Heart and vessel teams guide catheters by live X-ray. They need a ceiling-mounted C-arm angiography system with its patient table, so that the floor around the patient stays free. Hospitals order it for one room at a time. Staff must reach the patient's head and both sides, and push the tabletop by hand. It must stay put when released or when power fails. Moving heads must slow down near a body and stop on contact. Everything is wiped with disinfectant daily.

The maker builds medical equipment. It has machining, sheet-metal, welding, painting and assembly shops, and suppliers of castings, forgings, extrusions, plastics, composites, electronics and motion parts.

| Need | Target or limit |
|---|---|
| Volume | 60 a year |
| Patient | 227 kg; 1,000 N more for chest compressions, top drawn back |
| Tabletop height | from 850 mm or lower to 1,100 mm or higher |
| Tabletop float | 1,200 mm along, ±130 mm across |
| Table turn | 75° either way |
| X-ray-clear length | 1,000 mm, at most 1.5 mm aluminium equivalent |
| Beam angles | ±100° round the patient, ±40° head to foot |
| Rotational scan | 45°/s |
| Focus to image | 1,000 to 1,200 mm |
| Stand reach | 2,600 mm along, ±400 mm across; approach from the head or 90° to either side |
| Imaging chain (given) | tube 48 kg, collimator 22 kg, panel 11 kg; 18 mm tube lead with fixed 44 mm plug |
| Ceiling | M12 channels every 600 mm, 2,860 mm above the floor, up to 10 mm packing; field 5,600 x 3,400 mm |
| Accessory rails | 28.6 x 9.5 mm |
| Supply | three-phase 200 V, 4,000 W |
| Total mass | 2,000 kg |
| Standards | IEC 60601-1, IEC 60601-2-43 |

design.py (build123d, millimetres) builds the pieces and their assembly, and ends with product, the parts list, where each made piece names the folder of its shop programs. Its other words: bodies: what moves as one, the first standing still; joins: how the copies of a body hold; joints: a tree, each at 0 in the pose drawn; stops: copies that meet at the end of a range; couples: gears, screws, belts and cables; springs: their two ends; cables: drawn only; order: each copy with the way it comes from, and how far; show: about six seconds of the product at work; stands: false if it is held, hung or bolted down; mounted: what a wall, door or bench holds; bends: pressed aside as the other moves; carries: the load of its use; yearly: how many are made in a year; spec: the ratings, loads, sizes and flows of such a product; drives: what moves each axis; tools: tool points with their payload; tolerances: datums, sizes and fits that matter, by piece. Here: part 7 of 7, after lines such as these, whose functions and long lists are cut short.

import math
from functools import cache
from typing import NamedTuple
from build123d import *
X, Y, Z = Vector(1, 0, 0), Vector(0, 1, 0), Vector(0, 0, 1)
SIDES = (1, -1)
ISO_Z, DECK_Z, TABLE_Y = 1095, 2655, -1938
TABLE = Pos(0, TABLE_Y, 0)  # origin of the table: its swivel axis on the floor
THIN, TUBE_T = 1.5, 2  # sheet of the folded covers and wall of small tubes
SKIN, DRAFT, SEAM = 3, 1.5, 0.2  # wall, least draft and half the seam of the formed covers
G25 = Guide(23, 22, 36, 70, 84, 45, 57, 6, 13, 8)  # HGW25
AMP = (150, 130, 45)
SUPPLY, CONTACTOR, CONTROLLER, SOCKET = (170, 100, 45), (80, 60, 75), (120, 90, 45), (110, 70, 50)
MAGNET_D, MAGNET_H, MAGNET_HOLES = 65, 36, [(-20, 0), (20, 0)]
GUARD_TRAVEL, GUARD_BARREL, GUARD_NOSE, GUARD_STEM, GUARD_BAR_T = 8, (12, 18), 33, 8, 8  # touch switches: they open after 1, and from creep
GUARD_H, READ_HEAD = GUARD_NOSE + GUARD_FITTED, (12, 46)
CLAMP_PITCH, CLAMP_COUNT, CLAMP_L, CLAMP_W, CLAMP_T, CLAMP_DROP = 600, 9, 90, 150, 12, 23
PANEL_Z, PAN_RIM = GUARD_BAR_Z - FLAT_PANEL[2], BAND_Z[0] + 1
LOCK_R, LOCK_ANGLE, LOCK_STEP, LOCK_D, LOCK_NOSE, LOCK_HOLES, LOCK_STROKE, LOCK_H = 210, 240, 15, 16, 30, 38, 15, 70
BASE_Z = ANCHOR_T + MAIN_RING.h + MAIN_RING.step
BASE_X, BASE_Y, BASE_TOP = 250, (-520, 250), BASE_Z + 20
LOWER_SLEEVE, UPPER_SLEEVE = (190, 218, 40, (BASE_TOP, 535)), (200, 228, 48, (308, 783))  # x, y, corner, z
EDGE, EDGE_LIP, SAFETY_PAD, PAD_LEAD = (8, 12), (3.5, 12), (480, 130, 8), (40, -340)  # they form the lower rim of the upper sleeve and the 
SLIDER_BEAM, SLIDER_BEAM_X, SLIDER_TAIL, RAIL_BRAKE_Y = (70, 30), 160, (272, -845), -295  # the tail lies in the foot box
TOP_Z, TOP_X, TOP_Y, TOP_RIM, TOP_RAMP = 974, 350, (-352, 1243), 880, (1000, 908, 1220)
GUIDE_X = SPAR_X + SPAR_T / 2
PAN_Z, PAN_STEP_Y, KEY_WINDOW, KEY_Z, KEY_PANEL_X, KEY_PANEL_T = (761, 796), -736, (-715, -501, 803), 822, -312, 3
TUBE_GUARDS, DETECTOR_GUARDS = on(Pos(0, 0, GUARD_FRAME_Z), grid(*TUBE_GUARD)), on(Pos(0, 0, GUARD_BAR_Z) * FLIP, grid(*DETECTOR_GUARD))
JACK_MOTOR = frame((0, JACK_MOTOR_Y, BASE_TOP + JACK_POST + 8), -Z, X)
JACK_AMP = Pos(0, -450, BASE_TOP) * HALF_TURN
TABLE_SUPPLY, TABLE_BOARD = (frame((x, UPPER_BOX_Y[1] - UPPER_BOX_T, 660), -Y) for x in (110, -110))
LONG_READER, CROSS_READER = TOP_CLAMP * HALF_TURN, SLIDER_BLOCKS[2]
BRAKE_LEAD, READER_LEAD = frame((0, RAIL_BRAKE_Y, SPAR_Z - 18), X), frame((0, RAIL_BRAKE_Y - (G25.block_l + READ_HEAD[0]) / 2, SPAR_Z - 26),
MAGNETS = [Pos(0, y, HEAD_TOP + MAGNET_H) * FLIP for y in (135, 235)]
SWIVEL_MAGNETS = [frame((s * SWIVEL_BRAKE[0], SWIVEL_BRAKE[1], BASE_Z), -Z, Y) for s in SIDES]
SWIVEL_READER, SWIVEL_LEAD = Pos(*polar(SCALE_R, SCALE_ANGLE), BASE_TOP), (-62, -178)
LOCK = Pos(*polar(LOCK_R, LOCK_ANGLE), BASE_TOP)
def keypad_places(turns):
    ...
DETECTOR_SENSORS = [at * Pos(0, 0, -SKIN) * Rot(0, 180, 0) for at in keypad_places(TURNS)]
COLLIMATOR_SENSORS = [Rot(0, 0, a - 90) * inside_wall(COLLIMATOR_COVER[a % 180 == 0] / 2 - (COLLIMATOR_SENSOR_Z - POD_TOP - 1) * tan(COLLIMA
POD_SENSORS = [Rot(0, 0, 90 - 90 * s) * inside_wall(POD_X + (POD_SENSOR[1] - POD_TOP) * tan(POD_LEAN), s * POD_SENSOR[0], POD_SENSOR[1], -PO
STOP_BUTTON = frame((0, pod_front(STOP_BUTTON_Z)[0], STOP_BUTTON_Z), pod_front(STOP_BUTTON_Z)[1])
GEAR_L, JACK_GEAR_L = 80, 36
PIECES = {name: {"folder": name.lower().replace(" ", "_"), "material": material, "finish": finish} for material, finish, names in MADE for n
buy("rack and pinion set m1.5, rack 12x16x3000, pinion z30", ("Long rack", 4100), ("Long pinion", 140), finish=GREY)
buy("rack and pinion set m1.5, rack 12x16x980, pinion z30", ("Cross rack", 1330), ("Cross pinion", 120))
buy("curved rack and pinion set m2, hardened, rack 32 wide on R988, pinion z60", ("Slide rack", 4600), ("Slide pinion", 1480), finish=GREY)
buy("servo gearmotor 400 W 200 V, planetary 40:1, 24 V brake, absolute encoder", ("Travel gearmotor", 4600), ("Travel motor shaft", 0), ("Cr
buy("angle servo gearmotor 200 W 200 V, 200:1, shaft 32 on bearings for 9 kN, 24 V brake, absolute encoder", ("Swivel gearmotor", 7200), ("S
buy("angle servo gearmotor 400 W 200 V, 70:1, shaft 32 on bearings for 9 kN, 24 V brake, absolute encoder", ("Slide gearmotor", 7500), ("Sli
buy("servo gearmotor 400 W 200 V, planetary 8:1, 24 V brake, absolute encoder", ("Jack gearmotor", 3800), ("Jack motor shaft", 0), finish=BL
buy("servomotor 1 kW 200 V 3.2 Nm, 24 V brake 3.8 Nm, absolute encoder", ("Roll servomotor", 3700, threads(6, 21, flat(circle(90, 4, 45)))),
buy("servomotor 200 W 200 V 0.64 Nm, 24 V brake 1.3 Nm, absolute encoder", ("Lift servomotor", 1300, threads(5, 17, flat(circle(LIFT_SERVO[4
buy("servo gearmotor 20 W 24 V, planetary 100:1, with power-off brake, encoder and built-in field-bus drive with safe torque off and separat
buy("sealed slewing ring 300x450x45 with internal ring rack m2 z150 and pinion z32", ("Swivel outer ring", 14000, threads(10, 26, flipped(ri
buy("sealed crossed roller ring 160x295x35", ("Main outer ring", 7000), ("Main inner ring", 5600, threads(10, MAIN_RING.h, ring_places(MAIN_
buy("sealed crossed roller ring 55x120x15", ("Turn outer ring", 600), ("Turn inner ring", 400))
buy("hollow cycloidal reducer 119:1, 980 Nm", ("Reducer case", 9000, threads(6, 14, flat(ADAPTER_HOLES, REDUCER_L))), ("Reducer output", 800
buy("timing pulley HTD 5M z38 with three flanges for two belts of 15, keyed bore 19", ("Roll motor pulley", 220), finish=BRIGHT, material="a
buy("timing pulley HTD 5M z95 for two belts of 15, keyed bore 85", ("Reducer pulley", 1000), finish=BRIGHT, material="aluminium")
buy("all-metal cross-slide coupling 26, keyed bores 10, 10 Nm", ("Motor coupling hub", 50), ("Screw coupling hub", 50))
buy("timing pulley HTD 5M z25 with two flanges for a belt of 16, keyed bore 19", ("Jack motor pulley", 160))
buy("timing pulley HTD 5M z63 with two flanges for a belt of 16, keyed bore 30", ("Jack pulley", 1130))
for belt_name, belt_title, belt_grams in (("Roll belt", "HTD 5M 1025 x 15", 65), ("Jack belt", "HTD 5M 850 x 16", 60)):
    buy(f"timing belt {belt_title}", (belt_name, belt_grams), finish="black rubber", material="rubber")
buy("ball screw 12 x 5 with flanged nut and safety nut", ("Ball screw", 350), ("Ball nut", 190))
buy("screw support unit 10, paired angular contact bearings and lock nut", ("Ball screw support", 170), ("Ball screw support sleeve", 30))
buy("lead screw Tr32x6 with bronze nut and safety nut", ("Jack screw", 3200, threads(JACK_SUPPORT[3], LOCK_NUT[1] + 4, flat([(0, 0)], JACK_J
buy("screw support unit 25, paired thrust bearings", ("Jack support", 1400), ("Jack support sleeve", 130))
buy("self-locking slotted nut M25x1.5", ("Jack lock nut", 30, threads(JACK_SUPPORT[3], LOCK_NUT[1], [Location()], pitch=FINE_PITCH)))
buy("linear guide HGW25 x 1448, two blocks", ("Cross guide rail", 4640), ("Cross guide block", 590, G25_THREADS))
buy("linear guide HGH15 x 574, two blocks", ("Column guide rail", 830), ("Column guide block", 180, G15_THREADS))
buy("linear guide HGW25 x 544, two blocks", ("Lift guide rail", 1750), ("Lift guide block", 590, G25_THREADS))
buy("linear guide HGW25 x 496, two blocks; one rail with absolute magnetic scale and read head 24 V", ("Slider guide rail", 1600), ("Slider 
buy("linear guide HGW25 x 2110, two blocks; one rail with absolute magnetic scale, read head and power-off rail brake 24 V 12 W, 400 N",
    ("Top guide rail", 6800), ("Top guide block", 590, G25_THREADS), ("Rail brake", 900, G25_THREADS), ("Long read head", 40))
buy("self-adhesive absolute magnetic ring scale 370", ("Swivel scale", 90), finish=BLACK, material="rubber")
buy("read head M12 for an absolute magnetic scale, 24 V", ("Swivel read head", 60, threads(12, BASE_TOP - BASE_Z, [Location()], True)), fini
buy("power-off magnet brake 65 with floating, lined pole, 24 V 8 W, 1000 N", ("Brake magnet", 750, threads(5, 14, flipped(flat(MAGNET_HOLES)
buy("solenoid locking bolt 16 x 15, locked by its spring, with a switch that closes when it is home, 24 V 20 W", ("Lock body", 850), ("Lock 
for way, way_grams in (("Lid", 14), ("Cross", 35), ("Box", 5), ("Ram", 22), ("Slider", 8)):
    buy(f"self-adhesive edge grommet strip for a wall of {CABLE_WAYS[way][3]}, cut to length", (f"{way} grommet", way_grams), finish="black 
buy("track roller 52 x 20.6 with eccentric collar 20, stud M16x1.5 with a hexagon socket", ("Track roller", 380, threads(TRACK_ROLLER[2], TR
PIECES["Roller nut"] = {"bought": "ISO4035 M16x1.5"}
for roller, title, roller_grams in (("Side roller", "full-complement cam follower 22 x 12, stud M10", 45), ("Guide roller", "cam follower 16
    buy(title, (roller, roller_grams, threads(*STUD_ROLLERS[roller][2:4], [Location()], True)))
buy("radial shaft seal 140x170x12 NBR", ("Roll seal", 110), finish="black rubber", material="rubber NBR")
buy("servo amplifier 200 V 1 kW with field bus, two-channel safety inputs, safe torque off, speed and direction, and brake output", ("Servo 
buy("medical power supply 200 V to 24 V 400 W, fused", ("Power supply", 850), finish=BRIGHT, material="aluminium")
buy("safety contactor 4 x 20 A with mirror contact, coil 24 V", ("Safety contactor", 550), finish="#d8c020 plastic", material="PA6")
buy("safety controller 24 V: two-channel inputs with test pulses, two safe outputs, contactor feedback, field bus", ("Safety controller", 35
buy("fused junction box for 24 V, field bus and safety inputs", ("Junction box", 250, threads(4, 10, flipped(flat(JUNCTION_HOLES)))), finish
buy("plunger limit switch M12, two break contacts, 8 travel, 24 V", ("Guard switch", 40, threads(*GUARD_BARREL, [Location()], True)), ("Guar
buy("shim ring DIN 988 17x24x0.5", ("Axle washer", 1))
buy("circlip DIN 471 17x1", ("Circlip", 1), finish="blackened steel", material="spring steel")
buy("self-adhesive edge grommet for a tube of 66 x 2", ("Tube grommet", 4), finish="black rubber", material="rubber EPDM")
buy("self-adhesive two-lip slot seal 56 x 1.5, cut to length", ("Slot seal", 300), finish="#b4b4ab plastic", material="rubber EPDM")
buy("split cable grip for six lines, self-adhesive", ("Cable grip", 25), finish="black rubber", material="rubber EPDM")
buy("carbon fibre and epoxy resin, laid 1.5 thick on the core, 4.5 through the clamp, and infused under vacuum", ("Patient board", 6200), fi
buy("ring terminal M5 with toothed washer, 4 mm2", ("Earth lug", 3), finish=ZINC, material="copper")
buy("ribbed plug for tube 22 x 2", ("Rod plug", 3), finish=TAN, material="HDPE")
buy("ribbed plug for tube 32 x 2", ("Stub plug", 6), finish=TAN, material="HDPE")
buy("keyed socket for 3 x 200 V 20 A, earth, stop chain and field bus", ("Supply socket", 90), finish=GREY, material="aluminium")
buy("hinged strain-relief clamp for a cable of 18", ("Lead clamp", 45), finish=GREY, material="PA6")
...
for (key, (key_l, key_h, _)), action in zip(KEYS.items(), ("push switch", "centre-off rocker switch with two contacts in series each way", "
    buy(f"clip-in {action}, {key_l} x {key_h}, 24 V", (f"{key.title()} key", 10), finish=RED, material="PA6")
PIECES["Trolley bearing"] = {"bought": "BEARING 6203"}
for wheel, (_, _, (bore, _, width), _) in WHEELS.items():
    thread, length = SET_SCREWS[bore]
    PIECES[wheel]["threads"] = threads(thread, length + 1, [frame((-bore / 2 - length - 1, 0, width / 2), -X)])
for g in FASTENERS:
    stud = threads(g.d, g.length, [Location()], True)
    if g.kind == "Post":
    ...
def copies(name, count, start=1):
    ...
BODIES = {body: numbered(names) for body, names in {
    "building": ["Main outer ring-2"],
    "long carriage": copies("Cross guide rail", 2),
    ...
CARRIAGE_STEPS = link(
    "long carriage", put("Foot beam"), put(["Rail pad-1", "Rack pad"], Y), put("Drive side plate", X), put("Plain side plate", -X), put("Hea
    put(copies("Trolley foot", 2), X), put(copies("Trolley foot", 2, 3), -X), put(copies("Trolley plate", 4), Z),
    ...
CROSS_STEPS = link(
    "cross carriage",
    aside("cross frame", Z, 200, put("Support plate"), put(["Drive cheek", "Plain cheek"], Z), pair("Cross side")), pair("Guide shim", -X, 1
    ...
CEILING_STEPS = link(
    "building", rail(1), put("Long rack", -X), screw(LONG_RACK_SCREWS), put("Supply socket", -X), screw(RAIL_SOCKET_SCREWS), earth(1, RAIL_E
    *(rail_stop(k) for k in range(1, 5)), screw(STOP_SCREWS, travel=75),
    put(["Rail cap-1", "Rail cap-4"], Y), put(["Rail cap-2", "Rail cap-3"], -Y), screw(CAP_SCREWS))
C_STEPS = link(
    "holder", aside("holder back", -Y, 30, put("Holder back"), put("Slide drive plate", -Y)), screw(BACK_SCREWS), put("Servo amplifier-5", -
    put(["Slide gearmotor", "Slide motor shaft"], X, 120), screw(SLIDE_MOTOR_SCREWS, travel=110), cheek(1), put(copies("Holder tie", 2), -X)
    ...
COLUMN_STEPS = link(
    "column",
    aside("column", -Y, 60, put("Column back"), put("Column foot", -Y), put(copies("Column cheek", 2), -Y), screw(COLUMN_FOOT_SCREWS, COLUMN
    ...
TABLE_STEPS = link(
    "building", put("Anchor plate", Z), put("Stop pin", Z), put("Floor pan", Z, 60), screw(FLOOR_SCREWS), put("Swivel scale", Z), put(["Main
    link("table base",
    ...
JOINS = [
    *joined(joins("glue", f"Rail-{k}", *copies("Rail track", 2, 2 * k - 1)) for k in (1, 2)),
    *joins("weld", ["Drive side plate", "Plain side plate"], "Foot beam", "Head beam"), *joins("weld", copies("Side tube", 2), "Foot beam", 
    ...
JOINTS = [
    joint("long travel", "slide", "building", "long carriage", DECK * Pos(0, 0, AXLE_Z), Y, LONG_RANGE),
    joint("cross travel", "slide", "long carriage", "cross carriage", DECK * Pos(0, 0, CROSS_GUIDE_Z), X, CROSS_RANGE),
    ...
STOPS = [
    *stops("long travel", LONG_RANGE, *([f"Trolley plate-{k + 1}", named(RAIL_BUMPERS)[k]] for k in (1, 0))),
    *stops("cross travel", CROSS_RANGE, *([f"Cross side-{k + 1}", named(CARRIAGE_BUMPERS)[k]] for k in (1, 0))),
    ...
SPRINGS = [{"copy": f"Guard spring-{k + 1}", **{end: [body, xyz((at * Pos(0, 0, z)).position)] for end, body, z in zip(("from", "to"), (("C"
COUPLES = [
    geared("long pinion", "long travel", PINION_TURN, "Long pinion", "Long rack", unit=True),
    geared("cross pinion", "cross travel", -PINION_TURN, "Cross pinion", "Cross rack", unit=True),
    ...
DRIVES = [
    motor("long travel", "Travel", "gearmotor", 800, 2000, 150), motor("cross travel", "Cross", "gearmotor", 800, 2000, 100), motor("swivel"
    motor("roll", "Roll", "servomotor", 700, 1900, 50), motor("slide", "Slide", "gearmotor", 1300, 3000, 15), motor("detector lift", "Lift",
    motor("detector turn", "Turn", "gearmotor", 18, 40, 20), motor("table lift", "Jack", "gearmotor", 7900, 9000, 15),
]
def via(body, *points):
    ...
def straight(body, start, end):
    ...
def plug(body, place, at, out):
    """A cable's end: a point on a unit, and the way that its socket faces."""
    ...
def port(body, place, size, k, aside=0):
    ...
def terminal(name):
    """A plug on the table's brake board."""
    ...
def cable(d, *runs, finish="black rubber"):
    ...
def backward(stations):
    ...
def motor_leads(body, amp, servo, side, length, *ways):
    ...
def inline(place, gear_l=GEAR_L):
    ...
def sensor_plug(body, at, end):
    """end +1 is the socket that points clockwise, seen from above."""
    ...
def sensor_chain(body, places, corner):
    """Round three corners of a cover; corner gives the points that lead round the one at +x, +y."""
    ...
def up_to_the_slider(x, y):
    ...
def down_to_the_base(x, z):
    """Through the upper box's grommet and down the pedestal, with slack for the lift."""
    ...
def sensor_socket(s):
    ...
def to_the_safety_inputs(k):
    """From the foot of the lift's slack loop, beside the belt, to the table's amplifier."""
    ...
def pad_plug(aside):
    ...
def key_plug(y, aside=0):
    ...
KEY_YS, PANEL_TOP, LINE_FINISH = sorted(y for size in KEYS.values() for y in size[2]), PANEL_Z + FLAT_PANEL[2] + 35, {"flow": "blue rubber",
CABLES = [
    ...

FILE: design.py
    cable(3, plug("detector", DETECTOR_GUARDS[1], (-3, 0, -GUARD_BARREL[1]), -Z), via("detector", (181, -90, 598), (184, -62, 611)), sensor_plug("detector", DETECTOR_SENSORS[1], 1), finish="yellow rubber"),
    *sensor_chain("detector", DETECTOR_SENSORS, [(185, 75, 611), (181, 112, 611), (160, 132, 611), (110, 136, 611)]),
    cable(3, plug("C", TUBE_GUARDS[1], (3, 0, -GUARD_BARREL[1]), -Z), via("C", (54, -116, -506), (76, -112, -518)), via("tube guard", (93, -75, -510)), sensor_plug("tube guard", COLLIMATOR_SENSORS[1], 1), finish="yellow rubber"),
    *sensor_chain("tube guard", COLLIMATOR_SENSORS, [(95, 100, -507), (89, 135, -507), (72, 152, -507), (45, 158, -507)]),
    *(cable(3, plug("C", STOP_BUTTON, (s * 15, 0, -24), s * X), via("C", (s * 65, -262, -855), (s * 122, -195, -770), (s * 142, -60, -738)), sensor_plug("C", at, s), finish="yellow rubber") for s, at in zip(SIDES, POD_SENSORS)),
    *(cable(3, plug("detector", Rot(0, 0, a), (0, -y, PANEL_TOP - 10), -Y), plug("detector", at, (0, 0, -SKIN), -Z), finish="grey rubber") for a, y, at in zip((0, 90, 180, 270), (95, 140, 95, 140), keypad_places((0, 90, 180, 270)))),
    cable(10, [("building", TABLE.position + Z * 12, Y)], via("table base", (0, 45, 20), (0, 63, 68), (-14, 76, 118), (-55, 56, 134), (-72, 0, 112), (-70, -75, 89), (-45, -215, 87), (10, -270, 86), (48, -326, 85)), port("table base", JACK_AMP, AMP, 0, 4)),
    *motor_leads("table base", JACK_AMP, *inline(JACK_MOTOR, JACK_GEAR_L), [(-17, -359, 105), (-93, -374, 117), (-120, -410, 190), (-25, -400, 245)], [(-63, -365, 106), (-144, -392, 126), (-125, -420, 230), (-25, -390, 305)]),
    cable(8, port("table base", JACK_AMP, AMP, 0, -5), via("table base", (45, -300, 90), (44, -215, 90), (70, -150, 130), (100, -160, 238), (112, -166, 437), (78, -159, 474), (45, -156, 437)),
          via("ram", (62, -164, 305), (34, -160, 268), (4, -157, 296), (8, -188, 596), (6, -200, 720), (6, -250, 756), (6, -300, 754), (46, -388, 697), (130, -367, 566)), port("ram", TABLE_SUPPLY, SUPPLY, 2)),
    cable(5, port("ram", TABLE_SUPPLY, SUPPLY, 0), via("ram", (20, -320, 565), (-115, -316, 565)), terminal("24 V"), finish="red rubber"),
    cable(4, terminal("swivel"), via("ram", (-55, -318, 595), (-32, -330, 620), (-20, -335, 715)), down_to_the_base(-6, 742), via("table base", (-112, -180, 260)), plug("table base", LOCK, (0, 0, LOCK_H), Z)),
    *(cable(4, plug("table base", LOCK, (20, 2.5 * s, 40), X), straight("table base", *((SWIVEL_LEAD[0], SWIVEL_LEAD[1] + 2.5 * s, z) for z in (BASE_TOP + 15, BASE_Z + 3))), via("table base", (SWIVEL_LEAD[0] + 8 * s, -200, 45), (SWIVEL_LEAD[0] + 55 * s, -230, 48), (s * 195, -215, 48)),
            plug("table base", at, (-MAGNET_D / 2, 0, 12), -X)) for s, at in zip(SIDES, SWIVEL_MAGNETS)),
    cable(4, plug("table base", LOCK, (12, -16, 22), Vector(3, -4, 0)), via("table base", (-68, -207, 100), (-42, -216, 100), (-36, -260, 90), (-34, -350, 88)), sensor_socket(1), finish="green rubber"),
    cable(4, plug("table base", SWIVEL_READER, (0, 0, 12), Z), via("table base", (80, -172, 112), (45, -200, 105), (35, -250, 102), (32, -350, 92)), sensor_socket(-1), finish="green rubber"),
    cable(5, terminal("amplifier"), via("ram", (-60, -320, 738), (-25, -328, 752)), down_to_the_base(-8, 754), via("table base", (-105, -150, 260), (-62, -160, 135), (-48, -205, 110), (-46, -250, 106), (-48, -345, 90), (-85, -385, 90), (-90, -420, 100)), plug("table base", JACK_AMP, (AMP[0] / 2 - 12, -20, 25), X), finish="green rubber"),
    cable(4, terminal("cross"), via("ram", (-85, -330, 585), (-55, -365, 600), (-32, -385, 700)), up_to_the_slider(-8, -390), via("slider", (-8, -370, 893), (-6, -330, 894), (0, -60, 892), (0, 30, 850)), plug("slider", MAGNETS[0], (0, MAGNET_D / 2, 12), Y)),
    cable(4, plug("slider", MAGNETS[0], (0, -MAGNET_D / 2, 12), -Y), plug("slider", MAGNETS[1], (0, MAGNET_D / 2, 12), Y)),
    cable(4, terminal("long"), via("ram", (-108, -335, 575), (-50, -380, 580), (10, -385, 700)), up_to_the_slider(4, -390), via("slider", (16, -384, 895), (50, -350, 898), (88, -305, 897)),
          plug("slider", BRAKE_LEAD, (0, 0, SLIDER_BEAM_X - SLIDER_BEAM[0] / 2 - 5), Z), plug("slider", BRAKE_LEAD, (0, 0, GUIDE_X - G25.block_w / 2), -Z)),
    cable(4, terminal("long scale"), via("ram", (-85, -335, 738), (0, -375, 742)), up_to_the_slider(12, -398), via("slider", (28, -394, 890), (85, -352, 888)),
          plug("slider", READER_LEAD, (0, 0, SLIDER_BEAM_X - SLIDER_BEAM[0] / 2 - 5), Z), plug("slider", READER_LEAD, (0, 0, GUIDE_X - READ_HEAD[1] / 2), -Z), finish="green rubber"),
    cable(4, terminal("cross scale"), via("ram", (-105, -335, 750), (15, -355, 762), (45, -358, 795), (75, -350, 830)), via("slider", (128, -335, 848), (122, -312, 858)), plug("slider", CROSS_READER, (G25.block_l / 2 + READ_HEAD[0], -10, G25.height - 8), X), finish="green rubber"),
    cable(6, terminal("keys"), via("ram", (-130, -345, 742), (-65, -385, 745)), up_to_the_slider(-12, -400), via("slider", (-20, -388, 893), (-40, -330, 897), (-50, 280, 895), (-76, 315, 895)), straight("slider", (-102, 280, 895), (-102, 200, 895)),
          straight("top", (-102, -350, 895), (-102, -835, 895)), via("top", (-108, -872, 868), (-125, -850, 836), (-225, -680, 824)), key_plug(KEY_YS[1], -3), finish="grey rubber"),
    cable(4, key_plug(KEY_YS[0]), via("top", (-232, -725, 822), (-132, -856, 828), (-114, -878, 862)), straight("top", (-109, -835, 893), (-109, -350, 893)), straight("slider", (-109, 200, 893), (-109, 280, 893)),
          via("slider", (-76, 323, 893), (-43, 280, 893), (-32, -330, 895), (-10, -388, 893)), backward(up_to_the_slider(-2, -402)), via("ram", (-4, -378, 748)), down_to_the_base(3, 741), to_the_safety_inputs(0), finish="yellow rubber"),
    cable(3, plug("ram", Location(), (30, THIN + EDGE_LIP[0] / 2 - UPPER_SLEEVE[1], UPPER_SLEEVE[3][0] + EDGE_LIP[1]), Z), straight("ram", (30, 4.5 - UPPER_SLEEVE[1], 380), (30, 4.5 - UPPER_SLEEVE[1], 712)),
          straight("ram", (12, -262, 746), (12, -304, 746)), via("ram", (26, -356, 712), (40, -362, 600)), pad_plug(2), finish="yellow rubber"),
    cable(3, pad_plug(-2), via("ram", (20, -352, 600), (8, -346, 708)), down_to_the_base(9, 738), to_the_safety_inputs(1), finish="yellow rubber"),
    *(cable(4, key_plug(a, 3), via("top", (KEY_PANEL_X + 38, (a + b) / 2, KEY_Z)), key_plug(b, -3), finish="grey rubber") for a, b in zip(KEY_YS[1:], KEY_YS[2:])),
]

product = {
    "name": "Ceiling-mounted C-arm angiography stand with patient table",
    "yearly": 60,
    "pieces": PIECES,
    "bodies": BODIES,
    "joins": JOINS,
    "joints": JOINTS,
    "stops": STOPS,
    "couples": COUPLES,
    "springs": SPRINGS,
    "bends": [["Slot seal-1", "Cable blade-1"]],
    "drives": DRIVES,
    "tools": [{"on": "Flat panel-1", "at": [0, 0, ISO_Z + PANEL_Z], "payload_kg": 0}, {"on": "Patient board-1", "at": [0, TABLE_Y + 1790, TOP_Z], "payload_kg": 227}],
    "cables": CABLES,
    "order": CEILING_STEPS + C_STEPS + COLUMN_STEPS + TABLE_STEPS,
    "show": [
        {"move": {"table lift": 60, "table long": -250, "table cross": 60, "long travel": -200, "cross travel": 60}, "seconds": 1.2},
        {"move": {"detector lift": -150, "detector turn": 90, "slide": -25}, "seconds": 1.2},
        {"move": {"slide": 25, "roll": -40}, "seconds": 1.2},
        {"move": {"slide": 0, "roll": 60, "detector lift": 0, "swivel lock": LOCK_STROKE}, "seconds": 1.4},
        {"move": {"roll": 0, "swivel": 60, "detector turn": 30, "table swivel": -8}, "seconds": 1.4},
    ],
    "carries": [{"on": ["Patient board-1"], "newtons": 2230}],  # chest compressions add 1000 N, with the top run back over the pedestal
    "stands": False,
    "mounted": [*copies("Rail clamp", 2 * CLAMP_COUNT), "Anchor plate-1"],
    "tolerances": {"together": [["C beam", "Saddle"], ["Tongue", "Mast"], ["Column foot", "Turn bridge"]]},  # each pair is screwed up and aligned, and its dowel holes are then reamed through both
    "spec": {"grams": 1700000, "volts": 200, "watts": 4000},
}
